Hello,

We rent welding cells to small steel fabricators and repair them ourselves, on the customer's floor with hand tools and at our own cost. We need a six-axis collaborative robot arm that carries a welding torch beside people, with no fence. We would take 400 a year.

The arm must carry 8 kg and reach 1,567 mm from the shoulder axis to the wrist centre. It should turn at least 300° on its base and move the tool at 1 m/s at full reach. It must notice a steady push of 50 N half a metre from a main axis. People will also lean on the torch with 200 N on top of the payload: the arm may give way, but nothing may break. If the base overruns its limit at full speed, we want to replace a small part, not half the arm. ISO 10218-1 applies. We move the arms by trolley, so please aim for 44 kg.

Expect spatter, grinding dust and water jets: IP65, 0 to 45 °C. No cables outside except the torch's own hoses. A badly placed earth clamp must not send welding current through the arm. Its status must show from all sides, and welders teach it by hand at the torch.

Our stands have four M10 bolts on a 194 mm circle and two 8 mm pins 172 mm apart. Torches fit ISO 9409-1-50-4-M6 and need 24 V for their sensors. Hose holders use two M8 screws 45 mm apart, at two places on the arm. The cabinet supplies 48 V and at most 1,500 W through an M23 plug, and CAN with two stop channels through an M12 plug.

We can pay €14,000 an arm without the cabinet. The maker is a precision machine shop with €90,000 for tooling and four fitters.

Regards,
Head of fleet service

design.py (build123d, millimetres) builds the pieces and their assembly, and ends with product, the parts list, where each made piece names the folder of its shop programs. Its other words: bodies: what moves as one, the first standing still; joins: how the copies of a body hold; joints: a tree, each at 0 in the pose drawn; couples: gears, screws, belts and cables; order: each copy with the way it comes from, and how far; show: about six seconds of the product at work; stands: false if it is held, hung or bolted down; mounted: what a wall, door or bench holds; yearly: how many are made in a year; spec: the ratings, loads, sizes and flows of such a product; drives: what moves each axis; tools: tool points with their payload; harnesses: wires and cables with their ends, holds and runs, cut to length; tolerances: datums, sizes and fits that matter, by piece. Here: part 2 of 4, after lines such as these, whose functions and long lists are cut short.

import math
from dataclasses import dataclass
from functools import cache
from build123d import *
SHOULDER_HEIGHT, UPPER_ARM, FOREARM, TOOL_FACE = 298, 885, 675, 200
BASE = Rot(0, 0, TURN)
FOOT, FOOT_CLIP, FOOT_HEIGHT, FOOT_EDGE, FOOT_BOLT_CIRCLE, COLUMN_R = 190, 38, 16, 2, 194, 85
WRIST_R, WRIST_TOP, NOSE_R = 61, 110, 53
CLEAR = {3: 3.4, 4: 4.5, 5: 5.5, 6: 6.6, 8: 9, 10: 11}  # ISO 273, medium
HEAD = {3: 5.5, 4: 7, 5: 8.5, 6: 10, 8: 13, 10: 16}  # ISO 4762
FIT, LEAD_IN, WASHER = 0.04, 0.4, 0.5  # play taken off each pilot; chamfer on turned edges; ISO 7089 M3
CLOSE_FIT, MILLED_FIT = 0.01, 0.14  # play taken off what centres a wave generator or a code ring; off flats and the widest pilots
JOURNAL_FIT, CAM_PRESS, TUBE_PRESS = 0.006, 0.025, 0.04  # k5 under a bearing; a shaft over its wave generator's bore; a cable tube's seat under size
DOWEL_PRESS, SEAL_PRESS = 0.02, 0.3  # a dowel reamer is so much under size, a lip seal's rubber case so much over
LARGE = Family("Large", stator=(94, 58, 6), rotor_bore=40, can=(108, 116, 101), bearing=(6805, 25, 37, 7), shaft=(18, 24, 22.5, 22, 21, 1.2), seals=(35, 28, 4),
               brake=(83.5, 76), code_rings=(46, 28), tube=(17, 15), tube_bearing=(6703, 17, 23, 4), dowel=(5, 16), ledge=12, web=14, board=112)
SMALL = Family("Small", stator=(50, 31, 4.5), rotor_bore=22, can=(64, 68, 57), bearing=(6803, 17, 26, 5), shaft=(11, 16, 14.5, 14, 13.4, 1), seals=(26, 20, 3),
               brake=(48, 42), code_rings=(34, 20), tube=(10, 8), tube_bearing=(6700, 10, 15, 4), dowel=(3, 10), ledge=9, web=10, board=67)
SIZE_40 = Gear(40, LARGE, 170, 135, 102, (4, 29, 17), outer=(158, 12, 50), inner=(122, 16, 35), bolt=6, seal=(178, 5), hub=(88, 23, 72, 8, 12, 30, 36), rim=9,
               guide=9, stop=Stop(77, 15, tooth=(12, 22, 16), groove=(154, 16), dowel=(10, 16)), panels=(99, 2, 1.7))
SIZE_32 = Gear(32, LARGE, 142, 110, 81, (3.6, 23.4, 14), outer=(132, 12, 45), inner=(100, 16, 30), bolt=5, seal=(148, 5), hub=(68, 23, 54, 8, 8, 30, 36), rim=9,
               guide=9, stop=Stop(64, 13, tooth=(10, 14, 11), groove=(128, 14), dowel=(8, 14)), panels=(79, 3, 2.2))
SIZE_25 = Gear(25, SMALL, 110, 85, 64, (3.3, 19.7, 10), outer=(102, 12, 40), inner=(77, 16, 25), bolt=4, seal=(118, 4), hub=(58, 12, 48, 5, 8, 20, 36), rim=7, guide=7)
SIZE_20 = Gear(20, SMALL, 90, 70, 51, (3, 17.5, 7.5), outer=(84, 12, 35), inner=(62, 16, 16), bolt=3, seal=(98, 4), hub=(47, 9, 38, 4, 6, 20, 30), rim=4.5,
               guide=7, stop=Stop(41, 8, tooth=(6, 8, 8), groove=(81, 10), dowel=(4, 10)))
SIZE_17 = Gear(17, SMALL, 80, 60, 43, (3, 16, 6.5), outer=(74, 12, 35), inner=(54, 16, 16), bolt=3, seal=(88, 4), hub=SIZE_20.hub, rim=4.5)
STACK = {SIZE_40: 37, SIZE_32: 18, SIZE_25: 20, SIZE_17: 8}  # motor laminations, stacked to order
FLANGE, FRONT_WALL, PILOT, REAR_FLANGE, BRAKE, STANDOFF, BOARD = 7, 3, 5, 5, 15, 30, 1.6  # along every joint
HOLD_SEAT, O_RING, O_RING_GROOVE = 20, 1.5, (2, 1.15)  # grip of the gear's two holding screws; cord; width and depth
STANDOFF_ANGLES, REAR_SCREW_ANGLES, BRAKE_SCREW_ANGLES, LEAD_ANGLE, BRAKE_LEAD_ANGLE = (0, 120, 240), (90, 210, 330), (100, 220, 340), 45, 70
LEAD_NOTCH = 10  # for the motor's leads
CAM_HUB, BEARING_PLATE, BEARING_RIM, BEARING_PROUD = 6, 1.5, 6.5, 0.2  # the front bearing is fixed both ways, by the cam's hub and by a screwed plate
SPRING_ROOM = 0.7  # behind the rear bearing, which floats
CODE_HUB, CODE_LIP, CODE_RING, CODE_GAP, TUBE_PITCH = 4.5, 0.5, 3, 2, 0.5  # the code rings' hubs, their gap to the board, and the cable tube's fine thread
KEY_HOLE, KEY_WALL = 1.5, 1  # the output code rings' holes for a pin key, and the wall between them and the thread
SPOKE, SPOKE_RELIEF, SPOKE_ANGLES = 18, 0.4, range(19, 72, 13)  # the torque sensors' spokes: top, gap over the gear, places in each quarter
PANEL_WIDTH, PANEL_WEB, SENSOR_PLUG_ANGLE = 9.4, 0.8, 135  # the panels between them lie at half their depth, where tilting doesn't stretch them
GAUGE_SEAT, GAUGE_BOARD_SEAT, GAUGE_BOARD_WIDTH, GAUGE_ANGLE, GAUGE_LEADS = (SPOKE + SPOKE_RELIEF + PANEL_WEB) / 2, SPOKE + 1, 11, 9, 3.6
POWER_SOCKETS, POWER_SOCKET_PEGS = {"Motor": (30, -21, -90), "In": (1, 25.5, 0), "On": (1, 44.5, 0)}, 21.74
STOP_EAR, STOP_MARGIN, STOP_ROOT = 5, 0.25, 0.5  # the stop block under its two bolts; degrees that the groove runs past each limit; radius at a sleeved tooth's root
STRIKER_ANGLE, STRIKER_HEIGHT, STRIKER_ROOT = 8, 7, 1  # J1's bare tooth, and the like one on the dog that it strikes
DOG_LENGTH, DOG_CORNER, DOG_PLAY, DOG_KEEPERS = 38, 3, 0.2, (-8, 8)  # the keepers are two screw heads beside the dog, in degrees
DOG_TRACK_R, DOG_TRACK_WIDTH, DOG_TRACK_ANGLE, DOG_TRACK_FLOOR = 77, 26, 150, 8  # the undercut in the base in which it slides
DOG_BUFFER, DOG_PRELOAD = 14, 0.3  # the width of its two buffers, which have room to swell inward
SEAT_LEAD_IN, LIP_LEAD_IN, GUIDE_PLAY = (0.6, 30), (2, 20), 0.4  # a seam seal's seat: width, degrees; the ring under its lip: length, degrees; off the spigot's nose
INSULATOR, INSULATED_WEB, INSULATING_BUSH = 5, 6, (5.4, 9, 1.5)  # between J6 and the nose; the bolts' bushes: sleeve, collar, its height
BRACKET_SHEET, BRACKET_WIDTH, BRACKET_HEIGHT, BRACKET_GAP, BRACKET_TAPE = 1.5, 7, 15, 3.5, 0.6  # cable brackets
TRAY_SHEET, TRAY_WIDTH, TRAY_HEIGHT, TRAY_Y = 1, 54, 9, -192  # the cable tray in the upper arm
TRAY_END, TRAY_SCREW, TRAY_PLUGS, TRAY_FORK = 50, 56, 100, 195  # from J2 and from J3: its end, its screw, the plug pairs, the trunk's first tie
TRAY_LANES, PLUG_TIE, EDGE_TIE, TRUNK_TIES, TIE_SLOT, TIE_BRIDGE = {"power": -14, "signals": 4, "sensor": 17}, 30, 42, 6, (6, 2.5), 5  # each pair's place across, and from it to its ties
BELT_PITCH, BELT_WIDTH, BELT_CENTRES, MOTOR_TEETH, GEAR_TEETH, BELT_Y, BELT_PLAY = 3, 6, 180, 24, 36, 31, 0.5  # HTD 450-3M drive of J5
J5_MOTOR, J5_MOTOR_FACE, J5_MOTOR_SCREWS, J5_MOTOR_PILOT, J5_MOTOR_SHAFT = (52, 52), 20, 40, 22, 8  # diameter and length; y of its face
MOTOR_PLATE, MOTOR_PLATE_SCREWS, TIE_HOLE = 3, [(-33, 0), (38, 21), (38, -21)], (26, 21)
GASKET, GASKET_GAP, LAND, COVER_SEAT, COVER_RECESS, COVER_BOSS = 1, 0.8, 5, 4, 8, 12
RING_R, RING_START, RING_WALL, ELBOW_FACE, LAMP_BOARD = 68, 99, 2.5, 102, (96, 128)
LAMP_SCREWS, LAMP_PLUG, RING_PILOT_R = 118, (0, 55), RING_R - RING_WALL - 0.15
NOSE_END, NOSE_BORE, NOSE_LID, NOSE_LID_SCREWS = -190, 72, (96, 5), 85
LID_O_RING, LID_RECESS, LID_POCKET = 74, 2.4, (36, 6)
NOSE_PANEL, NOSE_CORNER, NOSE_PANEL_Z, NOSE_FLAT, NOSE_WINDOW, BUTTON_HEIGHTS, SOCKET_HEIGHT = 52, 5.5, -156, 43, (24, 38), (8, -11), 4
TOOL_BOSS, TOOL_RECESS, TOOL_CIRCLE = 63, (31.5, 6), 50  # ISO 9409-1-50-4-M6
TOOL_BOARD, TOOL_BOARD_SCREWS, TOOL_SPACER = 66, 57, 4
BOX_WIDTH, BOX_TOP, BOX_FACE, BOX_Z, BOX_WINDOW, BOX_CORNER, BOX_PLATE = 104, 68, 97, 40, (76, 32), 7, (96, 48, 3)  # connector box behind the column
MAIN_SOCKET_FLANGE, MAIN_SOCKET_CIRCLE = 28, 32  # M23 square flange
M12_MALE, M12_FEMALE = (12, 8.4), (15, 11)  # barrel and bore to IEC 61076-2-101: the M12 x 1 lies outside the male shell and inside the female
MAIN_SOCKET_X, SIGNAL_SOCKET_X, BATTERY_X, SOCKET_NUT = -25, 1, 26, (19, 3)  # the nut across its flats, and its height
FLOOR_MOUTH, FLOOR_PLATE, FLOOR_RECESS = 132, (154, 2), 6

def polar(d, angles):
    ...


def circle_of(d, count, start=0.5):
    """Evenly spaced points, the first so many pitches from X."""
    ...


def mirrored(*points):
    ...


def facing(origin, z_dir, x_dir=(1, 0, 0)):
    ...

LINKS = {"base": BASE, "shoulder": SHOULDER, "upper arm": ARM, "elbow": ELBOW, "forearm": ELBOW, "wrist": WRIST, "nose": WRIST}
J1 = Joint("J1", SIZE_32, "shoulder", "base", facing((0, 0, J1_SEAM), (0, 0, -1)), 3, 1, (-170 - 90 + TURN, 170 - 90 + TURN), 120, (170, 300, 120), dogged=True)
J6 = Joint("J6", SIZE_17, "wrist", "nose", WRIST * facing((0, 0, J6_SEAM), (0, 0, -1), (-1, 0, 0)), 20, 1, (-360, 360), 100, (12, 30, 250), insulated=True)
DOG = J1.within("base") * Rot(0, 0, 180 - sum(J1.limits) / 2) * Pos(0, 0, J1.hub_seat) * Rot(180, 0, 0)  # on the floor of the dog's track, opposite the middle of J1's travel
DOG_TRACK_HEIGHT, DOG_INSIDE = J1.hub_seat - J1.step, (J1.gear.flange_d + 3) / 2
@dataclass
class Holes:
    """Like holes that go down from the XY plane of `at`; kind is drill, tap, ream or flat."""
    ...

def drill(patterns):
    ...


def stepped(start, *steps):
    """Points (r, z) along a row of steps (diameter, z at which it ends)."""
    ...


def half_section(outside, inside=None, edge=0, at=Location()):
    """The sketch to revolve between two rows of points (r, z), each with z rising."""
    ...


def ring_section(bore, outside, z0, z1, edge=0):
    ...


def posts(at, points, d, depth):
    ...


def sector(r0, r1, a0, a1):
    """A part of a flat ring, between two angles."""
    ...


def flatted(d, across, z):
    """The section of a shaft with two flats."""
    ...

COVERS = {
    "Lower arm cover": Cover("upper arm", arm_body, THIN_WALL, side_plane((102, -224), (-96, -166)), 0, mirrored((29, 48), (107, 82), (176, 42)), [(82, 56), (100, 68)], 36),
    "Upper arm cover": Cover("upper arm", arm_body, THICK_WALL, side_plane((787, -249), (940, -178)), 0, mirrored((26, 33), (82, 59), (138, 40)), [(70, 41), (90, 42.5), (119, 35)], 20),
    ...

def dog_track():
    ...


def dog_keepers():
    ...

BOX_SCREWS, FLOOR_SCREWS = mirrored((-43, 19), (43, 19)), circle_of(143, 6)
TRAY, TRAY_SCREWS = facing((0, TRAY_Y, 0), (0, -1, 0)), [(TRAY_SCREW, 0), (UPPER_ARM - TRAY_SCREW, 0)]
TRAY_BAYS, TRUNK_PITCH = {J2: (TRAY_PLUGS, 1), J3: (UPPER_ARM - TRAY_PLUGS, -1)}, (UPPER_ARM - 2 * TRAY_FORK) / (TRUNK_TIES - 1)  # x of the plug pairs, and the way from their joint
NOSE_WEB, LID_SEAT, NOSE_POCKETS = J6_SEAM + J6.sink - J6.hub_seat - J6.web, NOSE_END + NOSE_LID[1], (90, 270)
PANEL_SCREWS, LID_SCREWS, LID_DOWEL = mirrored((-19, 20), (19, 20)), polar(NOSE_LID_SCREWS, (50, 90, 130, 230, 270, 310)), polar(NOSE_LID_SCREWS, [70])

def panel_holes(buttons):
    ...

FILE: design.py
def make_nose_panel(buttons):
    with BuildPart() as panel:
        with BuildSketch():
            RectangleRounded(NOSE_PANEL - 0.6, NOSE_PANEL - 0.6, NOSE_CORNER - 0.3)
        extrude(amount=NOSE_R - NOSE_FLAT + 1)
        with Locations((0, 0, -NOSE_FLAT)):
            Cylinder(NOSE_R, NOSE_PANEL, rotation=(90, 0, 0), mode=Mode.INTERSECT)
        drill(panel_holes(buttons))
    return panel.part


def make_panel_gasket():
    with BuildPart() as gasket:
        with BuildSketch():
            RectangleRounded(NOSE_PANEL - 1, NOSE_PANEL - 1, NOSE_CORNER - 0.5)
            RectangleRounded(*NOSE_WINDOW, NOSE_CORNER, mode=Mode.SUBTRACT)
            with Locations(PANEL_SCREWS):
                Circle(CLEAR[3] / 2, mode=Mode.SUBTRACT)
        extrude(amount=GASKET)
    return gasket.part


TOOL_HEIGHT = LID_SEAT + TOOL_FACE


def o_ring_groove(bore, top):
    middle, (width, depth) = bore + O_RING, O_RING_GROOVE
    return ring_section(middle - width, middle + width, top - depth, top)


def tool_flange_profile():
    return (stepped(0, (NOSE_LID[0] - MILLED_FIT, NOSE_LID[1]), (TOOL_BOSS, TOOL_HEIGHT)),
            [(0, 0), (0, TOOL_HEIGHT - TOOL_RECESS[1]), *stepped(TOOL_HEIGHT - TOOL_RECESS[1], (TOOL_RECESS[0], TOOL_HEIGHT))])


def tool_flange_holes():
    face, rim = Pos(0, 0, TOOL_HEIGHT), Pos(0, 0, NOSE_LID[1])
    return [Holes(face, circle_of(TOOL_CIRCLE, 4), "tap", 6, 8, blind=True), Holes(face, polar(TOOL_CIRCLE, [0]), "ream", 6, 6, blind=True),
            Holes(rim, LID_SCREWS, "flat", 8, LID_RECESS), Holes(rim * Pos(0, 0, -LID_RECESS), LID_SCREWS, "drill", CLEAR[4], NOSE_LID[1] - LID_RECESS), Holes(rim, LID_DOWEL, "ream", 3, NOSE_LID[1]),
            Holes(Rot(180, 0, 0), polar(TOOL_BOARD_SCREWS, REAR_SCREW_ANGLES), "tap", 3, 5.5, blind=True)]


def make_tool_flange():
    with BuildPart() as flange:
        revolve(half_section(*tool_flange_profile(), LEAD_IN))
        revolve(o_ring_groove(LID_O_RING, O_RING_GROOVE[1]), mode=Mode.SUBTRACT)
        with BuildSketch():
            Circle(LID_POCKET[0] / 2)
        extrude(amount=LID_POCKET[1], mode=Mode.SUBTRACT)
        drill(tool_flange_holes())
    return flange.part


SOCKET_SCREWS = [(MAIN_SOCKET_X + x, y) for x, y in circle_of(MAIN_SOCKET_CIRCLE, 4)]
BATTERY_SCREWS = [(BATTERY_X + x, y) for x, y in polar(28, (45, 225))]


def connector_plate_holes():
    return [Holes(Pos(0, 0, BOX_PLATE[2]), SOCKET_SCREWS + BATTERY_SCREWS, "tap", 3, BOX_PLATE[2])]


def make_connector_plate():
    with BuildPart() as plate:
        with BuildSketch():
            RectangleRounded(*BOX_PLATE[:2], 5)
            with Locations(BOX_SCREWS):
                Circle(CLEAR[4] / 2, mode=Mode.SUBTRACT)
            with Locations((MAIN_SOCKET_X, 0), (BATTERY_X, 0)):
                Circle(10.2, mode=Mode.SUBTRACT)
            with Locations((SIGNAL_SOCKET_X, 0)):
                Circle(8.15, mode=Mode.SUBTRACT)
        extrude(amount=BOX_PLATE[2])
        drill(connector_plate_holes())
    return plate.part


def make_connector_gasket():
    with BuildPart() as gasket:
        with BuildSketch():
            RectangleRounded(*BOX_PLATE[:2], 5)
            RectangleRounded(*BOX_WINDOW, BOX_CORNER, mode=Mode.SUBTRACT)
            with Locations(BOX_SCREWS):
                Circle(CLEAR[4] / 2, mode=Mode.SUBTRACT)
        extrude(amount=GASKET)
    return gasket.part


def make_floor_plate(gasket=False):
    with BuildPart() as plate:
        with BuildSketch():
            Circle(FLOOR_PLATE[0] / 2)
            with Locations(FLOOR_SCREWS):
                Circle(CLEAR[4] / 2, mode=Mode.SUBTRACT)
            if gasket:
                Circle(FLOOR_MOUTH / 2, mode=Mode.SUBTRACT)
        extrude(amount=GASKET if gasket else FLOOR_PLATE[1])
    return plate.part


def make_motor_plate():
    with BuildPart() as plate:
        with BuildSketch() as outline:
            Polygon((-42, -8), (-17, -21), (47, -29), (47, 29), (-17, 21), (-42, 8), align=None)
            fillet(outline.vertices(), 5)
            Circle(J5_MOTOR_PILOT / 2 + 0.15, mode=Mode.SUBTRACT)
            with Locations(circle_of(J5_MOTOR_SCREWS, 4)):
                Circle(CLEAR[3] / 2, mode=Mode.SUBTRACT)
            with Locations(MOTOR_PLATE_SCREWS):
                SlotOverall(8.5, CLEAR[4], mode=Mode.SUBTRACT)  # the belt is tensioned in these
            with Locations(mirrored(TIE_HOLE)):
                Circle(2, mode=Mode.SUBTRACT)
        extrude(amount=MOTOR_PLATE)
    return plate.part


HUB_BRACKETS = {f"Hub bracket {gear.hub[0]}": gear.hub for gear in (SIZE_40, SIZE_32, SIZE_25, SIZE_20)}  # their foot is a ring, the washer of all the hub's bolts
BRACKETS = {"Large board bracket": (LARGE.can[2] / 2, 3), "Small board bracket": (SMALL.can[2] / 2, 3),
            **{name: (hub[2] / 2, hub[3]) for name, hub in HUB_BRACKETS.items()}}  # from its first screw to the joint's axis, screw


def bracket_bend(name):
    """The x at which the bend begins."""
    return BRACKET_GAP + 2 * BRACKET_SHEET - BRACKETS[name][0]


def bracket_foot(name):
    """What lies flat, with the first screw at the origin."""
    reach, screw = BRACKETS[name]
    with BuildSketch() as foot:
        Rectangle(-bracket_bend(name), BRACKET_WIDTH, align=(Align.MAX, Align.CENTER))
        if name in HUB_BRACKETS:
            outside, _, circle, _, count, _, _ = HUB_BRACKETS[name]
            with BuildSketch(), Locations((-reach, 0)):
                Circle(outside / 2)
                Circle(circle - outside / 2, mode=Mode.SUBTRACT)
            with Locations((-reach, 0)), PolarLocations(reach, count):
                Circle(CLEAR[screw] / 2, mode=Mode.SUBTRACT)
        else:
            Circle(CLEAR[screw] / 2 + 2.5)
            Circle(CLEAR[screw] / 2, mode=Mode.SUBTRACT)
    return foot.sketch


def make_cable_bracket(name):
    bend, t = bracket_bend(name), BRACKET_SHEET
    with BuildPart() as bracket:
        with BuildSketch(Plane.XZ) as side:
            Polygon((bend + t, 0), (bend + t, t), (bend - t, t), (bend - t, BRACKET_HEIGHT), (bend - 2 * t, BRACKET_HEIGHT), (bend - 2 * t, 0), align=None)
            fillet(side.vertices().sort_by_distance((bend - 2 * t, 0))[0], 2 * t)
            fillet(side.vertices().sort_by_distance((bend - t, t))[0], t)
        extrude(amount=BRACKET_WIDTH / 2, both=True)
        with Locations((bend - 1.5 * t, 0, BRACKET_HEIGHT - 1.5)):
            Box(t, BRACKET_WIDTH + 3, 3)  # keeps the tie on
        extrude(bracket_foot(name), amount=t, dir=(0, 0, 1))
    return bracket.part


def tray_holes():
    """Slots for the cable ties, a window between the trunk's ties, and a slot for each screw."""
    ties = [(x + side * way * PLUG_TIE, lane) for x, way in TRAY_BAYS.values() for which, lane in TRAY_LANES.items() for side in ((-1,) if which == "sensor" else (-1, 1))]
    with BuildSketch() as holes:
        with Locations(ties + [(TRAY_FORK + k * TRUNK_PITCH, 0) for k in range(TRUNK_TIES)]), GridLocations(0, TIE_BRIDGE + TIE_SLOT[1], 1, 2):
            SlotOverall(*TIE_SLOT)
        with Locations([(x - way * EDGE_TIE, TRAY_LANES["sensor"] + 3) for x, way in TRAY_BAYS.values()]):
            SlotOverall(*TIE_SLOT)
        with Locations((UPPER_ARM / 2, 0)), GridLocations(TRUNK_PITCH, 0, TRUNK_TIES - 1, 1):
            RectangleRounded(TRUNK_PITCH - 18, TRAY_WIDTH - 14, 6)
        with Locations(TRAY_SCREWS):
            SlotOverall(CLEAR[4] + 1, CLEAR[4])
    return holes.sketch


def make_cable_tray():
    """The upper arm's harness is tied to it on the bench; it slides in through the upper opening and is screwed to a post behind each hub"""
    t = TRAY_SHEET
    with BuildPart() as tray:
        with BuildSketch(Plane.YZ.offset(TRAY_END)):
            with Locations((0, TRAY_HEIGHT)):
                RectangleRounded(TRAY_WIDTH, 2 * TRAY_HEIGHT, 2 * t)
                RectangleRounded(TRAY_WIDTH - 2 * t, 2 * (TRAY_HEIGHT - t), t, mode=Mode.SUBTRACT)
            Rectangle(2 * TRAY_WIDTH, 2 * TRAY_HEIGHT, mode=Mode.INTERSECT)
        extrude(amount=UPPER_ARM - 2 * TRAY_END)
        extrude(tray_holes(), amount=t, dir=(0, 0, 1), mode=Mode.SUBTRACT)
    return tray.part


# ================================================================ made pieces of the joints
def stack_top(family):
    return FRONT_WALL - 1 - family.stator[2]


def can_end(gear, belted=False):
    return -PILOT if belted else stack_top(gear.family) - STACK[gear] - gear.family.stator[2] - 3


def brake_seat(gear, belted=False):
    """The belted joint has no rear flange: its brake lies in a recess of the housing."""
    return -1 if belted else can_end(gear) - REAR_FLANGE


def rear_bearing_z(gear, belted=False):
    return brake_seat(gear, belted) + SPRING_ROOM if belted else can_end(gear) - 1


def bearing_plate_screws(family):
    return circle_of(family.bearing[2] + BEARING_RIM, 4)


def hold_screws(gear):
    return polar(gear.outer[0], (90, 270))


def motor_housing_profile(gear, belted=False):
    family, back, front = gear.family, can_end(gear, belted), gear.cam_seat - BEARING_PROUD
    (stator, _, _), (can, pilot, _), (_, _, seat, width), (seal, _, seal_width) = family.stator, family.can, family.bearing, family.seals
    walls, room = ([], [(stator, brake_seat(gear, belted))]) if belted else ([(can, -PILOT)], [(stator, stack_top(family)), (stator - 2, FRONT_WALL)])
    return (stepped(back, *walls, (pilot - (MILLED_FIT if family is LARGE else FIT), 0), (gear.d, FLANGE), (gear.race_d - CLOSE_FIT, FLANGE + 1.5), (seat + 2 * BEARING_RIM, front)),
            stepped(back, *room, (seal, FLANGE + seal_width), (seat - 3, gear.cam_seat - width), (seat, front)))


def motor_housing_holes(gear, belted=False):
    top, rear = Pos(0, 0, FLANGE), Pos(0, 0, can_end(gear, belted)) * Rot(180, 0, 0)
    brake = [Holes(Pos(0, 0, brake_seat(gear, belted)) * Rot(180, 0, 0), polar(gear.family.brake[1], [-a for a in BRAKE_SCREW_ANGLES]), "tap", 3, 5.8, blind=True)]
    return [Holes(top, circle_of(*gear.outer[:2]), "drill", CLEAR[gear.bolt], FLANGE), Holes(top, hold_screws(gear), "tap", 3, FLANGE),
            Holes(Pos(0, 0, gear.cam_seat - BEARING_PROUD), bearing_plate_screws(gear.family), "tap", 3, 7.5, blind=True),
            Holes(rear, polar(gear.family.can[2], [-a for a in STANDOFF_ANGLES + REAR_SCREW_ANGLES * (not belted)]), "tap", 3, 6, blind=True), *brake * belted]


def o_ring_bore(gear):
    return gear.race_d + 2


def make_motor_housing(gear, belted=False):
    with BuildPart() as housing:
        revolve(half_section(*motor_housing_profile(gear, belted), LEAD_IN))
        revolve(o_ring_groove(o_ring_bore(gear), FLANGE), mode=Mode.SUBTRACT)
        drill(motor_housing_holes(gear, belted))
    return housing.part


def make_bearing_plate(family):
    seat = family.bearing[2]
    with BuildPart() as plate:
        with BuildSketch():
            Circle(seat / 2 + BEARING_RIM)
            Circle(seat / 2 - 1.5, mode=Mode.SUBTRACT)
            with Locations(bearing_plate_screws(family)):
                Circle(CLEAR[3] / 2, mode=Mode.SUBTRACT)
        extrude(amount=BEARING_PLATE)
    return plate.part


def rear_flange_profile(family):
    _, bore, seat, width = family.bearing
    return (stepped(-REAR_FLANGE, (family.can[0], 0), (family.stator[0] - CLOSE_FIT, 2), (seat + 5, width - 1)), stepped(-REAR_FLANGE, (bore + 3, -1 - SPRING_ROOM), (seat, width - 1)))


def rear_flange_holes(family):
    return [Holes(Pos(0, 0, -REAR_FLANGE) * Rot(180, 0, 0), polar(family.can[2], [-a for a in STANDOFF_ANGLES + REAR_SCREW_ANGLES]), "drill", CLEAR[3], REAR_FLANGE),
            Holes(Pos(0, 0, 2), polar(family.brake[1], BRAKE_SCREW_ANGLES), "tap", 3, REAR_FLANGE + 2)]


def lead_radius(family):
    return family.stator[0] / 2 - 2


def make_rear_flange(family):
    with BuildPart() as flange:
        revolve(half_section(*rear_flange_profile(family), LEAD_IN))
        with BuildSketch():
            with PolarLocations(lead_radius(family) + 10, 1, LEAD_ANGLE):
                SlotCenterToCenter(20, LEAD_NOTCH)
        extrude(amount=REAR_FLANGE, both=True, mode=Mode.SUBTRACT)
        drill(rear_flange_holes(family))
    return flange.part


def shaft_flats(gear, belted=False):
    """Where the flats lie: for the brake and the set screws behind it, and for the wave generator."""
    brake = brake_seat(gear, belted)
    return (brake - BRAKE - (9 if belted else 5), brake - 0.5), (gear.cam_seat - 0.5, gear.cam_top)


def input_shaft_profile(gear, belted=False):
    """The wave generator is pressed on against the front bearing, and has no play; flats and circlip only back the press fit up."""
    family, ((end, rear), (front, clip)) = gear.family, shaft_flats(gear, belted)
    (_, journal, _, width), (bore, drive, _, nose, groove, clip_width), top = family.bearing, family.shaft, stack_top(family)
    rotor = [] if belted else [(journal + 2.5, top - STACK[gear]), (family.rotor_bore - FIT, top), (family.rotor_bore + 3, top + 2)]
    tip = gear.spline_top + family.seals[2]
    return (stepped(end, (drive - CLOSE_FIT, rear), (journal + JOURNAL_FIT, rear_bearing_z(gear, belted) + width), *rotor, (family.track, gear.cam_seat - width),
                    (journal + JOURNAL_FIT, front), (drive + CAM_PRESS, clip), (groove, clip + clip_width + 0.1), (nose, tip)), stepped(end, (bore, tip)))


def make_input_shaft(gear, belted=False):
    across = gear.family.shaft[2] - MILLED_FIT
    with BuildPart() as shaft:
        revolve(half_section(*input_shaft_profile(gear, belted), 0.3))
        for z0, z1 in shaft_flats(gear, belted):
            with Locations([(side * (across / 2 + 1), 0, (z0 + z1) / 2) for side in (1, -1)]):
                Box(2, across, z1 - z0, mode=Mode.SUBTRACT)
    return shaft.part


def output_flange_profile(gear):
    (hub, height, *_, spigot), (_, seal, seal_width), (tube, bore) = gear.hub, gear.family.seals, gear.family.tube
    disc = [(gear.flange_d, SPOKE), (hub + 1.4, GAUGE_BOARD_SEAT)] if gear.panels else [(gear.flange_d, gear.rim)]
    relief = [(gear.panels[0] + PANEL_WIDTH + 1, SPOKE_RELIEF)] if gear.panels else []
    nose, hollow = (stepped(height + 4, (spigot - GUIDE_PLAY, height + gear.guide)), [(spigot - 5, height + gear.guide)]) if gear.guide else ([], [])
    return (stepped(-2.5, *disc, (hub, height), (spigot - FIT, height + 3)) + nose,
            stepped(-2.5, (gear.spline_d, 0), *relief, (seal, seal_width + 1), (tube - TUBE_PRESS, height + 1.5), (bore, height + 3), *hollow))


def output_flange_holes(gear):
    (_, height, circle, bolt, count, _, _), (pin, length), bolts = gear.hub, gear.family.dowel, circle_of(*gear.inner[:2])
    recesses = [Holes(Pos(0, 0, SPOKE), bolts, "flat", HEAD[gear.bolt] + 1, SPOKE - gear.rim)] if gear.panels else []
    return [*recesses, Holes(Pos(0, 0, gear.rim), bolts, "drill", CLEAR[gear.bolt], gear.rim),
            Holes(Pos(0, 0, height), circle_of(circle, count), "tap", bolt, 16.5 if gear.panels else height, blind=bool(gear.panels)),
            Holes(Pos(0, 0, height), polar(circle, [0]), "ream", pin - DOWEL_PRESS, length / 2, blind=True)]


def sensor_pocket(gear, arc):
    """The pocket about +X between two spokes that stand so many degrees apart."""
    circle, spoke, root = gear.panels
    with BuildSketch() as pocket:
        add(sector((circle - PANEL_WIDTH) / 2, (circle + PANEL_WIDTH) / 2, -arc / 2, arc / 2))
        with PolarLocations(circle / 2, 2, -arc / 2, 2 * arc):
            Rectangle(2 * PANEL_WIDTH, spoke, mode=Mode.SUBTRACT)
        fillet(pocket.vertices(), root)
    return pocket.sketch


SENSOR_POCKETS = {2 * SPOKE_ANGLES[0]: list(range(0, 360, 90)),
                  SPOKE_ANGLES.step: [quarter + a + SPOKE_ANGLES.step / 2 for quarter in range(0, 360, 90) for a in SPOKE_ANGLES[:-1]]}  # degrees wide: their middles


def make_output_flange(gear):
    """On the large joints this is the torque sensor. Twenty thin, deep spokes carry the tilting moment and give way to torque, which shears the panels between them.
    The four wide panels are gauged, at about 140 to 450 microstrain under rated torque; all are closed, and keep the grease in the gear."""
    with BuildPart() as flange:
        revolve(half_section(*output_flange_profile(gear), LEAD_IN))
        if gear.panels:
            pockets = [Rot(0, 0, middle) * sensor_pocket(gear, arc).face() for arc, middles in SENSOR_POCKETS.items() for middle in middles]
            for floor, way in ((GAUGE_SEAT, 1), (GAUGE_SEAT - PANEL_WEB, -1)):
                extrude([Pos(0, 0, floor) * pocket for pocket in pockets], amount=SPOKE / 2, dir=(0, 0, way), mode=Mode.SUBTRACT)
        drill(output_flange_holes(gear))
    return flange.part


def stop_bolts(gear):
    bolts = circle_of(*gear.outer[:2])
    return [bolts[0], bolts[-1]]


def stop_shoulder(gear):
    """From the stop block's middle to where an ear begins."""
    return stop_bolts(gear)[0][1] - HEAD[gear.bolt] / 2 - 0.5


def stop_block_holes(gear):
    return [Holes(Pos(0, 0, STOP_EAR), stop_bolts(gear), "drill", gear.bolt + 0.3, STOP_EAR), Holes(Rot(180, 0, 0), [(gear.stop.r, 0)], "ream", gear.stop.dowel[0] - DOWEL_PRESS, STOP_EAR, blind=True)]


def stop_tooth(gear, grow=0):
    across, along, _ = gear.stop.tooth
    with BuildSketch() as tooth:
        SlotOverall(along + grow, across + grow, rotation=90)
    return tooth.sketch

def cut_striker(root):
    """Leaves, above that height, a tooth about +X with radial flanks and round roots."""
    for side in (1, -1):
        with BuildSketch(Plane.YZ.rotated((0, 0, side * STRIKER_ANGLE / 2))) as flank, Locations((side * 20, root + STRIKER_HEIGHT)):
            RectangleRounded(40, 2 * STRIKER_HEIGHT, STRIKER_ROOT)
        extrude(flank.sketch, amount=COLUMN_R, mode=Mode.SUBTRACT)


def make_stop_block(joint):
    """A hardened dowel in the gear's outer ring takes the blow, and two of the gear's bolts hold it down."""
    gear, stop = joint.gear, joint.gear.stop
    with BuildPart() as block:
        with BuildSketch():
            SlotArc(Edge.make_three_point_arc(*polar(2 * stop.r, (-180 / gear.outer[1], 0, 180 / gear.outer[1]))), stop.width)
        extrude(amount=gear.stop_height + STRIKER_HEIGHT * joint.dogged)
        with BuildSketch(Plane.XY.offset(STOP_EAR)), Locations(mirrored((stop.r, stop_shoulder(gear) + stop.width))):
            Rectangle(2 * stop.width, 2 * stop.width)
        extrude(amount=2 * gear.stop_height, mode=Mode.SUBTRACT)
        if joint.dogged:
            cut_striker(gear.stop_height)
        else:
            extrude(Pos(stop.r, 0, gear.stop_height) * stop_tooth(gear), amount=stop.tooth[2])
            fillet(block.faces().filter_by(Plane.XY).sort_by(Axis.Z)[-2].inner_wires()[0].edges(), STOP_ROOT)
        drill(stop_block_holes(gear))
    return block.part


def dog_outline():
    with BuildSketch() as outline:
        add(sector(DOG_INSIDE + DOG_PLAY, DOG_TRACK_R - DOG_PLAY, -45, 45))
        Rectangle(2 * COLUMN_R, DOG_LENGTH, mode=Mode.INTERSECT)
        fillet(outline.vertices(), DOG_CORNER)
    return outline.sketch


DOG_HEIGHT, DOG_TOOTH_X = DOG_TRACK_HEIGHT - DOG_PLAY, J1.gear.stop.r + J1.gear.stop.width / 2


def make_stop_dog():
    """It slides, greased, under a lip of the base between two buffers. J1's tooth drives it into one of them, which takes up the stretched arm's full speed
    in about 20 mm and 12 kN; both teeth bear over 30 kN."""
    with BuildPart() as dog:
        extrude(dog_outline(), amount=DOG_HEIGHT + STRIKER_HEIGHT, dir=(0, 0, 1))
        cut_striker(DOG_HEIGHT)
        with Locations((DOG_TOOTH_X, 0, DOG_HEIGHT)):
            Box(DOG_LENGTH, DOG_LENGTH, STRIKER_HEIGHT, align=(Align.MIN, Align.CENTER, Align.MIN), mode=Mode.SUBTRACT)
    return dog.part


def make_dog_buffer():
    with BuildPart() as buffer:
        with BuildSketch():
            add(dog_track())
            Circle(DOG_TRACK_R - DOG_BUFFER, mode=Mode.SUBTRACT)
            split(bisect_by=Plane.XZ.offset(DOG_PRELOAD - DOG_LENGTH / 2), keep=Keep.BOTTOM)
        extrude(amount=DOG_HEIGHT)
    return buffer.part


def board_z(joint):
    return (-PILOT if joint.belted else brake_seat(joint.gear)) - STANDOFF


def tube_start(joint):
    return board_z(joint) + CODE_GAP + CODE_LIP


def tube_length(joint):
    return joint.gear.face + 1.5 - tube_start(joint)


def make_cable_tube(joint):
    """Pressed into the output flange up to a shoulder; the other end runs in a ball bearing and is threaded for the output's code ring."""
    outside, bore = joint.gear.family.tube
    with BuildPart() as tube:
        revolve(ring_section(bore, outside - CLOSE_FIT, 0, tube_length(joint), 0.3))
    return tube.part


PULLEY_HUB, PULLEY_FLANGE, PULLEY_FACE, GROOVE, GROOVE_DEPTH = 6, 1, 8, 2, 1.3
PULLEY_LENGTH = PULLEY_HUB + PULLEY_FLANGE + PULLEY_FACE
TEETH_START = {"Motor pulley": PULLEY_HUB + PULLEY_FLANGE, "Gear pulley": PULLEY_HUB}
PULLEYS = {"Motor pulley": (MOTOR_TEETH, J5_MOTOR_SHAFT, 3.5), "Gear pulley": (GEAR_TEETH, SMALL.shaft[1], (SMALL.shaft[2] - MILLED_FIT) / 2)}  # teeth, bore, from the axis to the two flats
GEAR_PULLEY_Z = brake_seat(SIZE_20, belted=True) - BRAKE - 0.5


def pulley_radius(teeth):
    return teeth * BELT_PITCH / (2 * math.pi) - 0.38


def pulley_profile(name):
    """Both hubs point the same way. The motor's pulley has its flange at the hub and the gear's at its free end, so that each guides one edge of the belt.
    The gear's pulley seats on its shaft's end, and holds the cable tube's bearing."""
    (teeth, bore, _), (_, _, seat, width) = PULLEYS[name], SMALL.tube_bearing
    tips, end = 2 * pulley_radius(teeth), GEAR_PULLEY_Z - shaft_flats(SIZE_20, belted=True)[0][0]
    hub, flange = (bore + 10, PULLEY_HUB), round(tips) + 5
    if name == "Motor pulley":
        return stepped(0, hub, (flange, TEETH_START[name]), (tips, PULLEY_LENGTH)), stepped(0, (bore, PULLEY_LENGTH))
    return (stepped(0, hub, (tips, PULLEY_LENGTH - PULLEY_FLANGE), (flange, PULLEY_LENGTH)),
            stepped(0, (bore, end), (seat - 1.5, end + CODE_LIP), (seat - CLOSE_FIT, end + CODE_LIP + width), (SMALL.code_rings[1] + 3, PULLEY_LENGTH)))


def set_screw_taps(radius, z):
    return [Holes(facing((side * radius, 0, z), (side, 0, 0), (0, 0, 1)), [(0, 0)], "tap", 3, 5.5) for side in (1, -1)]


def pulley_holes(name):
    bore = PULLEYS[name][1]
    return set_screw_taps(bore / 2 + 5, PULLEY_HUB / 2)


def make_pulley(name):
    teeth = PULLEYS[name][0]
    with BuildPart() as pulley:
        revolve(half_section(*pulley_profile(name), 0.3))
        with BuildSketch(Plane.XY.offset(TEETH_START[name])):
            with PolarLocations(pulley_radius(teeth) - GROOVE_DEPTH + GROOVE, teeth):
                SlotOverall(2 * GROOVE, GROOVE)
        extrude(amount=PULLEY_FACE, mode=Mode.SUBTRACT)
        drill(pulley_holes(name))
    return pulley.part


# ================================================================ bare circuit boards
def make_drive_board(family):
    with BuildPart() as board:
        with BuildSketch():
            Circle(family.board / 2)
            Circle(family.tube[0] / 2 + 0.5, mode=Mode.SUBTRACT)
            with Locations(polar(family.can[2], STANDOFF_ANGLES)):
                Circle(1.6, mode=Mode.SUBTRACT)
            with Locations(polar(family.board - 2, (-LEAD_ANGLE, -BRAKE_LEAD_ANGLE))):
                Circle(4.5, mode=Mode.SUBTRACT)  # the leads come up here
            if family is LARGE:
                with Locations([Location((x, y), turn) for x, y, turn in POWER_SOCKETS.values()]), GridLocations(POWER_SOCKET_PEGS, 0, 2, 1):
                    Circle(1.5, mode=Mode.SUBTRACT)
        extrude(amount=BOARD)
    return board.part


def make_round_board(bore, outside, screws=()):
    with BuildPart() as board:
        with BuildSketch():
            Circle(outside / 2)
            if bore:
                Circle(bore / 2, mode=Mode.SUBTRACT)
            if screws:
                with Locations(screws):
                    Circle(1.6, mode=Mode.SUBTRACT)
        extrude(amount=BOARD)
    return board.part


def make_gauge_board(gear):
    return make_round_board(gear.hub[0] + 0.4, gear.hub[0] + 2 * GAUGE_BOARD_WIDTH)


def make_lamp_board():
    return make_round_board(*LAMP_BOARD, circle_of(LAMP_SCREWS, 4))


def make_tool_board():
    return make_round_board(0, TOOL_BOARD, polar(TOOL_BOARD_SCREWS, REAR_SCREW_ANGLES))


# ================================================================ bought parts
def make_flexspline(gear):
    brim, cup = FLANGE + gear.widths[0], gear.pitch_d - 1
    with BuildPart() as hat:
        revolve(half_section(stepped(FLANGE, (gear.d, brim), (gear.race_d + 1, brim - 0.5), (cup, gear.ring_top + 1), (gear.pitch_d, gear.spline_top - 1)),
                             stepped(FLANGE, (gear.race_d, brim - 1.1), (cup - 1.2, gear.spline_top - 1))))
        drill([Holes(Pos(0, 0, brim), circle_of(*gear.outer[:2]), "drill", CLEAR[gear.bolt], brim), Holes(Pos(0, 0, brim), hold_screws(gear), "drill", CLEAR[3], brim)])
    return hat.part


def raceway(gear, play):
    """The crossed rollers are drawn as one with the inner ring"""
    r, middle, roller = gear.race_d / 2 + play, gear.ring_top - gear.widths[1] / 2, gear.d / 36
    return [(r, middle - roller), (r + roller, middle), (r, middle + roller)]


def make_outer_ring(gear):
    low, top, (lead, angle) = FLANGE + gear.widths[0], Pos(0, 0, gear.ring_top), LIP_LEAD_IN
    outside = [*stepped(low, (gear.d, gear.ring_top - lead)), (gear.d / 2 - lead * math.tan(math.radians(angle)), gear.ring_top)]
    with BuildPart() as ring:
        revolve(half_section(outside, [(gear.race_d / 2 + 0.05, low), *raceway(gear, 0.05), (gear.race_d / 2 + 0.05, gear.ring_top)], LEAD_IN))
        drill([Holes(top, circle_of(*gear.outer[:2]), "drill", CLEAR[gear.bolt], gear.ring_top), Holes(top, hold_screws(gear), "drill", CLEAR[3], gear.ring_top)])
        if gear.hold_seat < gear.ring_top:
            drill([Holes(top, hold_screws(gear), "flat", 6, gear.ring_top - gear.hold_seat)])
        if gear.stop:
            drill([Holes(top, [(gear.stop.r, 0)], "ream", gear.stop.dowel[0], gear.stop.dowel[1] - STOP_EAR + 0.5)])
    return ring.part


def inner_ring_taps(gear):
    return Holes(Pos(0, 0, gear.ring_top + 1), circle_of(*gear.inner[:2]), "tap", gear.bolt, 2 * gear.bolt + 1)


def make_inner_ring(gear):
    low, top = FLANGE + gear.widths[0] + 1, gear.ring_top + 1
    with BuildPart() as ring:
        revolve(half_section([(gear.race_d / 2, low), *raceway(gear, 0), (gear.race_d / 2, top)], stepped(low, (gear.pitch_d + 2, top))))
        drill([inner_ring_taps(gear)])
    return ring.part


def make_circular_spline(gear):
    with BuildPart() as spline:
        revolve(ring_section(gear.pitch_d + 0.2, gear.spline_d - FIT, gear.ring_top + 1, gear.spline_top, LEAD_IN))
        drill([Holes(Pos(0, 0, gear.spline_top), circle_of(*gear.inner[:2]), "drill", CLEAR[gear.bolt], gear.widths[2])])
    return spline.part


def make_wave_generator(gear):
    low, top, (_, drive, across, *_) = gear.cam_seat, gear.cam_top, gear.family.shaft
    with BuildPart() as cam:
        revolve(half_section(stepped(low, (gear.family.track, gear.ring_top + 0.5), (gear.pitch_d - 2.4, top))))
        extrude(flatted(drive, across, low), amount=top - low, mode=Mode.SUBTRACT)
    return cam.part


def make_stator(gear):
    (outside, bore, turns), top = gear.family.stator, stack_top(gear.family)
    low = top - STACK[gear]
    with BuildPart() as stator:
        revolve(half_section(stepped(low - turns, (outside - 3, low), (outside - 0.05, top), (outside - 3, top + turns)),
                             stepped(low - turns, (bore + 2, low), (bore, top), (bore + 2, top + turns)), LEAD_IN))
    return stator.part


def make_rotor(gear):
    family = gear.family
    return make_ring(family.rotor_bore, family.stator[1] - 1, stack_top(family) - STACK[gear], stack_top(family), LEAD_IN)


def make_brake(family):
    (outside, circle), bore = family.brake, family.bearing[1] + 2
    with BuildPart() as brake:  # cover plate, room for the disc, armature and magnet
        revolve(half_section(stepped(-BRAKE, (outside, -BRAKE + 2), (outside - 1, -BRAKE + 4.7), (outside, 0)), stepped(-BRAKE, (bore, -BRAKE + 2), (circle - 5, -BRAKE + 4.7), (bore, 0))))
        drill([Holes(Location(), polar(circle, BRAKE_SCREW_ANGLES), "drill", CLEAR[3], BRAKE)])
    return brake.part


def make_brake_disc(family):
    with BuildPart() as disc:
        with BuildSketch(Plane.XY.offset(-BRAKE + 2.1)):
            Circle(family.brake[1] / 2 - 3)
            add(flatted(*family.shaft[1:3], 0), mode=Mode.SUBTRACT)
        extrude(amount=2.5)
    return disc.part


def code_ring_taps(family):
    return set_screw_taps(family.shaft[1] / 2 + 5, CODE_HUB / 2)


def make_rotor_code_ring(family):
    """Its hub seats on the shaft's end, is held by two set screws on the flats, and holds the cable tube's bearing.
    Its track is read by light, which leaves the field of the output's magnet ring inside it undisturbed"""
    (rotor, output), drive, (_, _, seat, width) = family.code_rings, family.shaft[1], family.tube_bearing
    back = -CODE_LIP - width
    with BuildPart() as ring:
        revolve(half_section(stepped(back - CODE_RING, (rotor, back + 1), (drive + 10, CODE_HUB)),
                             stepped(back - CODE_RING, (output + 3, back), (seat - CLOSE_FIT, -CODE_LIP), (seat - 1.5, 0), (drive, CODE_HUB)), 0.3))
        drill(code_ring_taps(family))
    return ring.part


def make_ring(bore, outside, z0, z1, edge=0):
    with BuildPart() as ring:
        revolve(ring_section(bore, outside, z0, z1, edge))
    return ring.part


def make_bearing_ring(bearing, inner):
    """The balls are drawn as one with the inner ring"""
    _, bore, outside, width = bearing
    r = (bore + 0.32 * (outside - bore)) / 2 + (0 if inner else 0.25)
    race = [(r, 0), (r, width / 4), ((bore + outside) / 4 + (0.5 if inner else 0.53), width / 2), (r, 3 * width / 4), (r, width)]
    with BuildPart() as ring:
        revolve(half_section(race, stepped(0, (bore, width))) if inner else half_section(stepped(0, (outside, width)), race, 0.3))
    return ring.part


def make_lip_seal(bore, outside, width):
    r, case = bore / 2, (outside + SEAL_PRESS) / 2
    with BuildPart() as seal:
        with BuildSketch(Plane.XZ):
            Polygon((case, -0.8), (case - 0.3, 0), (r + 0.6, 0), (r - 0.1, 1 - width), (r + 0.5, -width), (r + 1.2, -width), (r + 1.4, -1), (case - 1, -1), (case - 1, -width), (case, -width), align=None)
        revolve()
    return seal.part


def make_o_ring(bore):
    with BuildPart() as ring:
        Torus((bore + O_RING) / 2, O_RING / 2)
    return ring.part


def make_circlip(family):
    *_, nose, groove, thickness = family.shaft
    with BuildPart() as clip:
        with BuildSketch():
            with Locations((0, -0.4)):
                Circle(nose / 2 + 2)
            with Locations([(x, nose / 2 + 1.5) for x in (-2.8, 2.8)]):
                Circle(2)
                Circle(0.85, mode=Mode.SUBTRACT)
            Circle(groove / 2, mode=Mode.SUBTRACT)
            Rectangle(1.8, nose, align=(Align.CENTER, Align.MIN), mode=Mode.SUBTRACT)
        extrude(amount=thickness)
    return clip.part


def make_screw(standard, d, length):
    with BuildPart() as screw:
        top = {"ISO4762": d, "ISO7380": 0.55 * d, "ISO4026": 0}[standard]
        head = {"ISO4762": stepped(0, (HEAD[d], d)), "ISO7380": [(0.88 * d, 0), (0.8 * d, 0.22 * d), (0.38 * d, top)], "ISO4026": []}[standard]
        revolve(half_section(stepped(-length, (d, 0)) + head))
        with BuildSketch(Plane.XY.offset(top)):
            RegularPolygon((0.4 if standard == "ISO4762" else 0.28) * d, 6, major_radius=False)
        extrude(amount=-0.45 * d, mode=Mode.SUBTRACT)
    return screw.part


def make_dowel(d, length):
    with BuildPart() as pin:
        revolve(half_section(stepped(0, (d, length)), edge=d / 10))
    return pin.part


STANDOFFS = {"Standoff": REAR_FLANGE + 5, "J5 standoff": 5}  # length of the stud


def make_standoff(name):
    with BuildPart() as standoff:
        with BuildSketch():
            RegularPolygon(2.75, 6, major_radius=False)
        extrude(amount=STANDOFF)
        add(posts(Location(), [(0, 0)], 3, STANDOFFS[name]))
        add(posts(Pos(0, 0, STANDOFF), [(0, 0)], 3, 9), mode=Mode.SUBTRACT)
    return standoff.part


J5_MOTOR_TAPS = Holes(Location(), circle_of(J5_MOTOR_SCREWS, 4), "tap", 3, 7)


def make_servo_motor():
    d, length = J5_MOTOR
    with BuildPart() as motor:  # encoder, rear bearing shield, stator and pilot
        revolve(half_section(stepped(-length, (d - 12, 9 - length), (d - 4, 22 - length), (d, 0), (J5_MOTOR_PILOT, 2.5)),
                             [(0, -length), (0, -40), *stepped(-40, (J5_MOTOR_SHAFT + 0.05, -24), (30.5, -6), (J5_MOTOR_SHAFT + 0.05, 2.5))], 0.5))
        drill([J5_MOTOR_TAPS])
    return motor.part


def make_servo_rotor():
    with BuildPart() as rotor:
        revolve(half_section(stepped(-39.5, (J5_MOTOR_SHAFT - 0.02, -23.9), (30, -6.1), (J5_MOTOR_SHAFT - 0.02, 22))))
        with GridLocations(2 * PULLEYS["Motor pulley"][2] + 2, 0, 2, 1), Locations((0, 0, 18)):
            Box(2, J5_MOTOR_SHAFT, 8, mode=Mode.SUBTRACT)
    return rotor.part


def make_belt():
    """Only the belt's back is drawn, without the teeth that carry the drive"""
    small, large = pulley_radius(MOTOR_TEETH), pulley_radius(GEAR_TEETH)
    lean = 90 + math.degrees(math.asin((large - small) / BELT_CENTRES))
    with BuildPart() as belt:
        with BuildSketch():
            for grow, mode in ((1.2, Mode.ADD), (0, Mode.SUBTRACT)):
                with BuildSketch(mode=mode):
                    with BuildLine():
                        a, b = CenterArc((0, 0), small + grow, lean, 360 - 2 * lean), CenterArc((BELT_CENTRES, 0), large + grow, -lean, 2 * lean)
                        Line(a @ 1, b @ 0)
                        Line(b @ 1, a @ 0)
                    make_face()
        extrude(amount=BELT_WIDTH / 2, both=True)
    return belt.part


MAIN_SOCKET_PINS = {**dict(zip("12456", circle_of(11, 5))), "PE": (0, 0)}  # M23, marked 1, 2, PE, 4, 5, 6
SIGNAL_SOCKET_PINS, TOOL_SOCKET_PINS = dict(zip("1234", circle_of(5, 4))), dict(zip("12345678", circle_of(5.5, 7) + [(0, 0)]))  # M12, A-coded, IEC 61076-2-101


def make_main_socket():
    """The earth contact is bonded to the shell, and stands ahead of the others: it makes first and breaks last."""
    with BuildPart() as socket:
        with BuildSketch():
            RectangleRounded(MAIN_SOCKET_FLANGE, MAIN_SOCKET_FLANGE, 2.5)
            with Locations(circle_of(MAIN_SOCKET_CIRCLE, 4)):
                Circle(1.6, mode=Mode.SUBTRACT)
        extrude(amount=3)
        revolve(half_section(stepped(-12, (20, 7), (23, 21)), [(0, -12), (0, 9), (9.5, 9), (9.5, 21)], LEAD_IN))
        add(posts(Pos(0, 0, 16), MAIN_SOCKET_PINS.values(), 2, 7))
        add(posts(Pos(0, 0, 18), [MAIN_SOCKET_PINS["PE"]], 2, 2))
    return socket.part


def make_battery():
    with BuildPart() as holder:
        with BuildSketch():
            SlotCenterToCenter(28, 8, rotation=45)
            with Locations(polar(28, (45, 225))):
                Circle(1.6, mode=Mode.SUBTRACT)
        extrude(amount=3)
        revolve(half_section(stepped(-30, (20, 0), (24, 3), (20, 9)), edge=0.5))
        with Locations((0, 0, 9)):
            Box(14, 2, 3, mode=Mode.SUBTRACT)  # coin slot of the cap
    return holder.part


def make_button():
    with BuildPart() as button:
        revolve(half_section([*stepped(-15, (10, -10), (12, 0), (15, 2), (10, 3.5)), (3, 4.3)], edge=0.3))
    return button.part


def socket_shell(barrel, bore):
    with BuildPart() as shell:
        revolve(half_section(stepped(-13, (12, -9), (16, 0), (20, 3), (barrel, 12)), [(0, -13), (0, 5), (bore / 2, 5), (bore / 2, 12)], 0.3))
    return shell.part


def make_tool_socket():
    return socket_shell(*M12_FEMALE)


def make_signal_socket():
    with BuildPart() as socket:
        add(socket_shell(*M12_MALE))
        add(posts(Pos(0, 0, 11), SIGNAL_SOCKET_PINS.values(), 1, 6))
    return socket.part


def make_socket_nut():
    with BuildPart() as nut:
        with BuildSketch():
            RegularPolygon(SOCKET_NUT[0] / 2, 6, major_radius=False)
            Circle(8, mode=Mode.SUBTRACT)
        extrude(amount=SOCKET_NUT[1])
    return nut.part


def make_socket_cap():
    with BuildPart() as cap:
        revolve(half_section(stepped(3, (22, 17)), [(7.25, 3), (7.25, 12), (0, 12), (0, 17)]))
        fillet(cap.edges().sort_by(Axis.Z)[-1], 4)
    return cap.part


def make_output_code_ring(family):
    """A tubular pin key in the four holes inside its magnet track tightens it against the cable tube's end; its rounded spout leads the wires through the board."""
    tube, bore = family.tube
    with BuildPart() as ring:
        revolve(half_section(stepped(-CODE_GAP - 1, (tube, 0), (family.code_rings[1], CODE_RING)), stepped(-CODE_GAP - 1, (bore, CODE_LIP), (tube, CODE_RING))))
        fillet(ring.edges().group_by(Axis.Z)[0].sort_by(SortBy.RADIUS)[0], 0.8)
        drill([Holes(Pos(0, 0, CODE_RING), circle_of(tube + 2 * KEY_WALL + KEY_HOLE, 4), "drill", KEY_HOLE, CODE_RING)])
    return ring.part


def make_insulating_bush():
    sleeve, collar, height = INSULATING_BUSH
    with BuildPart() as bush:
        revolve(half_section(stepped(-INSULATED_WEB - 3, (sleeve, 0), (collar, height)), stepped(-INSULATED_WEB - 3, (J6.gear.hub[3] + 0.2, height)), 0.2))
    return bush.part


def make_wave_spring(family):
    """Strip of 0.3, 2 high when free; it is drawn as a flat ring of its fitted height"""
    return make_ring(family.bearing[2] - 5, family.bearing[2] - 0.4, 0, SPRING_ROOM)


def make_stop_buffer(gear):
    """A round sleeve, drawn as it lies on the tooth."""
    across, _, height = gear.stop.tooth
    with BuildPart() as sleeve:
        extrude(stop_tooth(gear, gear.stop.width - across), amount=height - STOP_ROOT)
        extrude(stop_tooth(gear, 0.05), amount=height, mode=Mode.SUBTRACT)
    return sleeve.part


def make_bracket_tape():
    with BuildPart() as tape:
        with BuildSketch(Plane.XY.offset(2 * BRACKET_SHEET)):
            RectangleRounded(BRACKET_SHEET + 2 * BRACKET_TAPE, BRACKET_WIDTH + 2 * BRACKET_TAPE, BRACKET_TAPE)
            Rectangle(BRACKET_SHEET, BRACKET_WIDTH, mode=Mode.SUBTRACT)
        extrude(amount=BRACKET_HEIGHT - 2 * BRACKET_SHEET - 3)
    return tape.part


GAUGES = {"Right-hand strain gauge": 1, "Left-hand strain gauge": -1}


def make_strain_gauge(hand):
    """Its grid lies at 45 degrees to the radius, to the right or to the left: torque stretches the one and shortens the other."""
    with BuildPart() as gauge:
        Box(6, 8, 0.2, align=(Align.CENTER, Align.CENTER, Align.MIN))
        with BuildSketch():
            Rectangle(5, 1.5, rotation=45 * hand)
        extrude(amount=0.3)
        with Locations(mirrored((0, GAUGE_LEADS / 2))):
            Cylinder(0.3, GAUGE_BOARD_SEAT - GAUGE_SEAT, align=(Align.CENTER, Align.CENTER, Align.MIN))
    return gauge.part


# ================================================================ assembly: every copy, its body and its step
PLACES, BODIES, JOINS, ORDER, HINGES, COUPLES, FITTED = {}, {link: [] for link in LINKS}, [], [], [], [], {}
FLIP = Rot(180, 0, 0)


def point(frame, *p):
    return [round(v, 3) for v in (frame * Pos(*p)).position]


def direction(frame, *v):
    return [round(c, 6) for c in (frame * Pos(*v)).position - frame.position]


def place(piece, body, *frames):
    """Adds copies of a piece to a body, and gives their names."""
    before = len(PLACES.setdefault(piece, []))
    PLACES[piece] += frames
    names = [f"{piece}-{before + k + 1}" for k in range(len(frames))]
    BODIES.setdefault(body, []).extend(names)
    return names


def put(steps, names, frame, side=1, travel=40):
    """A step that brings copies in along the z of a frame, from that side."""
    steps.append({"put": names, "from": direction(frame, 0, 0, side), "travel": travel} if steps else {"put": names})
    return names[0]


def join(a, b, how):
    JOINS.append([a, b, how])
    return a


def group(name, steps):
    ORDER.append({"group": name, "steps": steps})
    return ["@" + name]


def screw_in(steps, piece, body, frame, points, travel=60):
    return put(steps, place(piece + ", thread lock", body, *(frame * Pos(x, y) for x, y in points)), frame, 1, travel)


def place_bearing(name, outer_body, inner_body, frame):
    return place(f"{name} outer ring", outer_body, frame) + place(f"{name} inner ring", inner_body, frame)


def set_screws(steps, body, frame, flat, z):
    for tap in set_screw_taps(flat + 5, z):
        screw_in(steps, "Set screw M3x5", body, frame * tap.at, tap.points, 10)


BRAKES = {SIZE_40: "Large brake", SIZE_32: "Medium brake", SIZE_25: "Small brake", SIZE_20: "Small brake", SIZE_17: "Small brake"}


def build_motor(joint, steps, rotor_body):
    """The front bearing is clamped in the housing; seal, stator, shaft and brake follow from the rear, with the bearing's inner ring backed up."""
    gear, family, at, link = joint.gear, joint.gear.family, joint.at, joint.housing
    kind, size, from_rear = family.name, f"size {gear.size}", lambda names: put(steps, names, at, -1, 150)
    nose, back, rear = (at * Pos(0, 0, z) for z in (gear.cam_seat, rear_bearing_z(gear, joint.belted), brake_seat(gear, joint.belted)))
    fixed, floating = (place_bearing(f"{kind} ball bearing", link, rotor_body, frame) for frame in (nose * Pos(0, 0, -family.bearing[3]), back))
    spindle, housing = [], from_rear(place("J5 bearing housing" if joint.belted else f"Motor housing {size}", link, at))
    put(steps, fixed, at)
    put(steps, place(f"{kind} bearing plate", link, nose), at)
    screw_in(steps, "Screw M3x8", link, nose * Pos(0, 0, BEARING_PLATE), bearing_plate_screws(family))
    join(from_rear(place(f"{kind} shaft seal", link, at * Pos(0, 0, FLANGE) * FLIP)), housing, "press")
    shaft = put(spindle, place("J5 input shaft" if joint.belted else f"Rotor shaft {size}", rotor_body, at), at)
    if not joint.belted:
        FITTED[joint, "stator"] = join(from_rear(place(f"Stator {size}", link, at)), housing, "glue")
        FITTED[joint, "rotor"] = join(put(spindle, place(f"Rotor {size}", rotor_body, at), at, -1, 80), shaft, "glue")
    put(spindle, floating, at, -1, 70)
    for _, inner_ring in (fixed, floating):
        join(inner_ring, shaft, "press")
    from_rear(group(f"{joint.name} shaft", spindle))
    from_rear(place(f"{kind} wave spring", link, back * Pos(0, 0, -SPRING_ROOM)))
    if not joint.belted:
        from_rear(place(f"{kind} rear flange", link, rear * Pos(0, 0, REAR_FLANGE)))
        screw_in(steps, "Screw M3x10", link, rear * FLIP, polar(family.can[2], [-a for a in REAR_SCREW_ANGLES]))
    FITTED[joint, "brake"] = from_rear(place(BRAKES[gear], link, rear) + place(f"{BRAKES[gear]} disc", rotor_body, rear))
    screw_in(steps, "Screw M3x20", link, rear * Pos(0, 0, -BRAKE) * FLIP, polar(family.brake[1], [-a for a in BRAKE_SCREW_ANGLES]))
    return shaft


def build_output(joint):
    """The output flange with its cable tube, seal and dowel, and on the large joints its gauges."""
    gear, family, at, link, steps = joint.gear, joint.gear.family, joint.at, joint.output, []
    seat, (pin, length) = at * Pos(0, 0, gear.spline_top), family.dowel
    flange = put(steps, place(f"{'Torque sensor' if gear.panels else 'Output flange'} size {gear.size}", link, seat), at)
    join(put(steps, place("J5 cable tube" if joint.belted else f"Cable tube size {gear.size}", link, at * Pos(0, 0, tube_start(joint))), at, -1), flange, "press")
    join(put(steps, place(f"{family.name} tube seal", link, seat * Pos(0, 0, family.seals[2] + 1)), at, -1, 170), flange, "press")
    join(put(steps, place("Ceramic dowel" if joint.insulated else f"Dowel {pin}x{length}", link, at * Pos(gear.hub[2] / 2, 0, gear.face - length / 2)), at), flange, "press")
    if gear.panels:
        gauges = [gauge for name, hand in GAUGES.items()
                  for gauge in place(name, link, *(seat * Rot(0, 0, a + hand * GAUGE_ANGLE) * Pos(gear.panels[0] / 2, 0, GAUGE_SEAT) for a in range(0, 360, 90)))]
        put(steps, gauges, at)
        FITTED[joint, "gauge board"] = join(put(steps, place(f"Gauge board size {gear.size}", link, seat * Pos(0, 0, GAUGE_BOARD_SEAT)), at), flange, "glue")
        for gauge in gauges:
            join(gauge, flange, "glue")
            join(gauge, FITTED[joint, "gauge board"], "solder")
    return group(f"{joint.name} output", steps)


def fit_pulley(steps, name, body, frame, side=1):
    pulley = put(steps, place(name, body, frame), frame, side)
    set_screws(steps, body, frame, PULLEYS[name][2], PULLEY_HUB / 2)
    return pulley


def fit_bracket(steps, joint, which, name, body, frame):
    """A cable bracket, with tape round the tongue that the wires are tied to."""
    taped = []
    FITTED[joint, f"{which} bracket"] = bracket = put(taped, place(name, body, frame), frame)
    tape = place("Bracket tape", body, frame * Pos(bracket_bend(name) - 1.5 * BRACKET_SHEET, 0))
    taped.append({"put": tape, "in_place": "wound"})
    FITTED[joint, f"{which} tape"] = join(tape[0], bracket, "glue")
    whole, cap = group(f"{joint.name} {which} bracket", taped), COVERS.get(f"{body.title()} cap")
    if which == "hub" and cap:  # the caps' openings lie aslant
        steps.append({"put": whole, "path": [direction(frame, 0, 0, 60), direction(LINKS[body] * cap.seat.location, 0, 0, 130)]})
    else:
        put(steps, whole, frame, 1, 190 if which == "hub" else 40)


def fit_code_rings(steps, joint, rotor_body):
    """Both rings come off again, with a hexagon key and a pin key, so that brake, seals and gear can be changed."""
    family, at, kind = joint.gear.family, joint.at, joint.gear.family.name
    end = at * Pos(0, 0, shaft_flats(joint.gear, joint.belted)[0][0])
    if joint.belted:
        FITTED[joint, "pulley"] = hub = fit_pulley(steps, "Gear pulley", rotor_body, at * Pos(0, 0, GEAR_PULLEY_Z) * FLIP)
        join(put(steps, place("Pulley encoder ring", rotor_body, at * Pos(0, 0, GEAR_PULLEY_Z - PULLEY_LENGTH)), at, -1), hub, "glue")
    else:
        hub = put(steps, place(f"{kind} rotor encoder ring", rotor_body, end), at, -1)
        set_screws(steps, rotor_body, end, (family.shaft[2] - MILLED_FIT) / 2, CODE_HUB / 2)
    join(put(steps, place_bearing(f"{kind} tube bearing", rotor_body, joint.output, end * Pos(0, 0, -CODE_LIP - family.tube_bearing[3])), at, -1), hub, "press")
    put(steps, place(f"{kind} output encoder ring", joint.output, at * Pos(0, 0, board_z(joint) + CODE_GAP)), at, -1)


def fit_drive_board(steps, joint):
    family, link, board = joint.gear.family, joint.housing, joint.at * Pos(0, 0, board_z(joint)) * FLIP
    corners = polar(family.can[2], STANDOFF_ANGLES)
    FITTED[joint, "board"] = put(steps, place(f"{family.name} drive board", link, board), board)
    board *= Pos(0, 0, BOARD)
    screw_in(steps, "Screw M3x8", link, board, corners[1:])
    fit_bracket(steps, joint, "rear", f"{family.name} board bracket", link, board * Pos(corners[0]))
    screw_in(steps, "Screw M3x8", link, board * Pos(0, 0, BRACKET_SHEET), corners[:1])


def build_unit(joint):
    """A whole joint, built, wired and run in before it goes into its casting.
    The output flange is bedded on anaerobic sealant inside its bolts, which keeps the grease in the gear; the film is not drawn"""
    gear, family, at, link, steps = joint.gear, joint.gear.family, joint.at, joint.housing, []
    size, rotor_body = f"size {gear.size}", f"{joint.name} input"
    shaft = build_motor(joint, steps, rotor_body)
    put(steps, place(f"O-ring {o_ring_bore(gear)}", link, at * Pos(0, 0, FLANGE - O_RING_GROOVE[1] / 2)), at, 1, 80)
    reducer = [place(f"{part} {size}", body, at)[0] for part, body in (("Wave generator", rotor_body), ("Flexspline", link), ("Circular spline", joint.output),
                                                                     ("Crossed roller outer ring", link), ("Crossed roller inner ring", joint.output))]
    join(put(steps, reducer, at, 1, 80), shaft, "press")
    screw_in(steps, "Screw M3x25", link, at * Pos(0, 0, gear.hold_seat), hold_screws(gear))
    join(put(steps, place(f"{family.name} circlip", rotor_body, at * Pos(0, 0, gear.cam_top)), at), shaft, "snap")
    put(steps, build_output(joint), at, 1, 170)
    screw_in(steps, f"Screw M{gear.bolt}x{gear.inner[2]}", joint.output, at * Pos(0, 0, gear.spline_top + gear.rim), circle_of(*gear.inner[:2]))
    fit_code_rings(steps, joint, rotor_body)
    feet = [at * Pos(0, 0, board_z(joint) + STANDOFF) * FLIP * Pos(corner) for corner in polar(family.can[2], STANDOFF_ANGLES)]
    put(steps, place("J5 standoff" if joint.belted else "Standoff", link, *feet), at, -1)
    if not joint.belted:
        fit_drive_board(steps, joint)

    parent, child = sorted((link, joint.output), key=list(LINKS).index)
    axis = {"type": "hinge", "at": point(at, 0, 0, gear.ring_top - gear.widths[1] / 2), "axis": direction(at, 0, 0, joint.way if parent == link else -joint.way)}
    HINGES.append({"name": joint.name, "on": parent, "moves": child, "range": list(joint.limits), **axis})
    HINGES.append({"name": rotor_body, "on": link, "moves": rotor_body, **axis})
    COUPLES.append({"follows": rotor_body, "drive": joint.name, "ratio": (joint.ratio + 1) * (1 if parent == link else -1), "between": reducer[:3:2] if parent == link else reducer[:2], "unit": True})
    return group(f"{joint.name} unit", steps)


def bolt_unit(steps, joint):
    """The unit's flange is bedded on anaerobic sealant, and thread lock closes its bolt holes; neither film is drawn"""
    gear, top, link = joint.gear, joint.at * Pos(0, 0, joint.gear.ring_top), joint.housing
    put(steps, build_unit(joint), joint.at, 1, 160)
    bolts = circle_of(*gear.outer[:2])
    screw_in(steps, f"Screw M{gear.bolt}x{gear.outer[2]}", link, top, bolts[1:-1] if joint.stopped else bolts)
    if joint.stopped:
        stop, (pin, length) = [], gear.stop.dowel
        block = put(stop, place("J1 stop block" if joint.dogged else f"Stop block size {gear.size}", link, top), top)
        join(put(stop, place(f"Dowel {pin}x{length}", link, top * Pos(gear.stop.r, 0, STOP_EAR - length)), top, -1), block, "press")
        put(steps, group(f"{joint.name} stop", stop), top)
        screw_in(steps, f"Screw M{gear.bolt}x{gear.outer[2] + STOP_EAR}", link, top * Pos(0, 0, STOP_EAR), stop_bolts(gear), 70)
    if joint.grooved:
        join(put(steps, place(f"Stop buffer size {gear.size}", link, top * Pos(gear.stop.r, 0, gear.stop_height + STOP_ROOT)), top), block, "glue")


def fit_stop_dog(steps):
    """The buffers are slid under the lip first; the dog is pushed in between them, and two screw heads keep it there."""
    at, keepers = BASE * DOG, dog_keepers()
    for side, frame in ((1, at), (-1, at * Pos(0, 0, DOG_HEIGHT) * FLIP)):
        steps.append({"put": place("Stop dog buffer", "base", frame), "path": [direction(at, 0, -8 * side, 0), direction(at, -6, 0, 0), direction(at, 0, 0, 90)]})
    steps.append({"put": place("Stop dog", "base", at), "path": [direction(at, -8, 0, 0), direction(at, 0, 0, 90)]})
    screw_in(steps, "Screw M3x6", "base", at, keepers.points, 90)
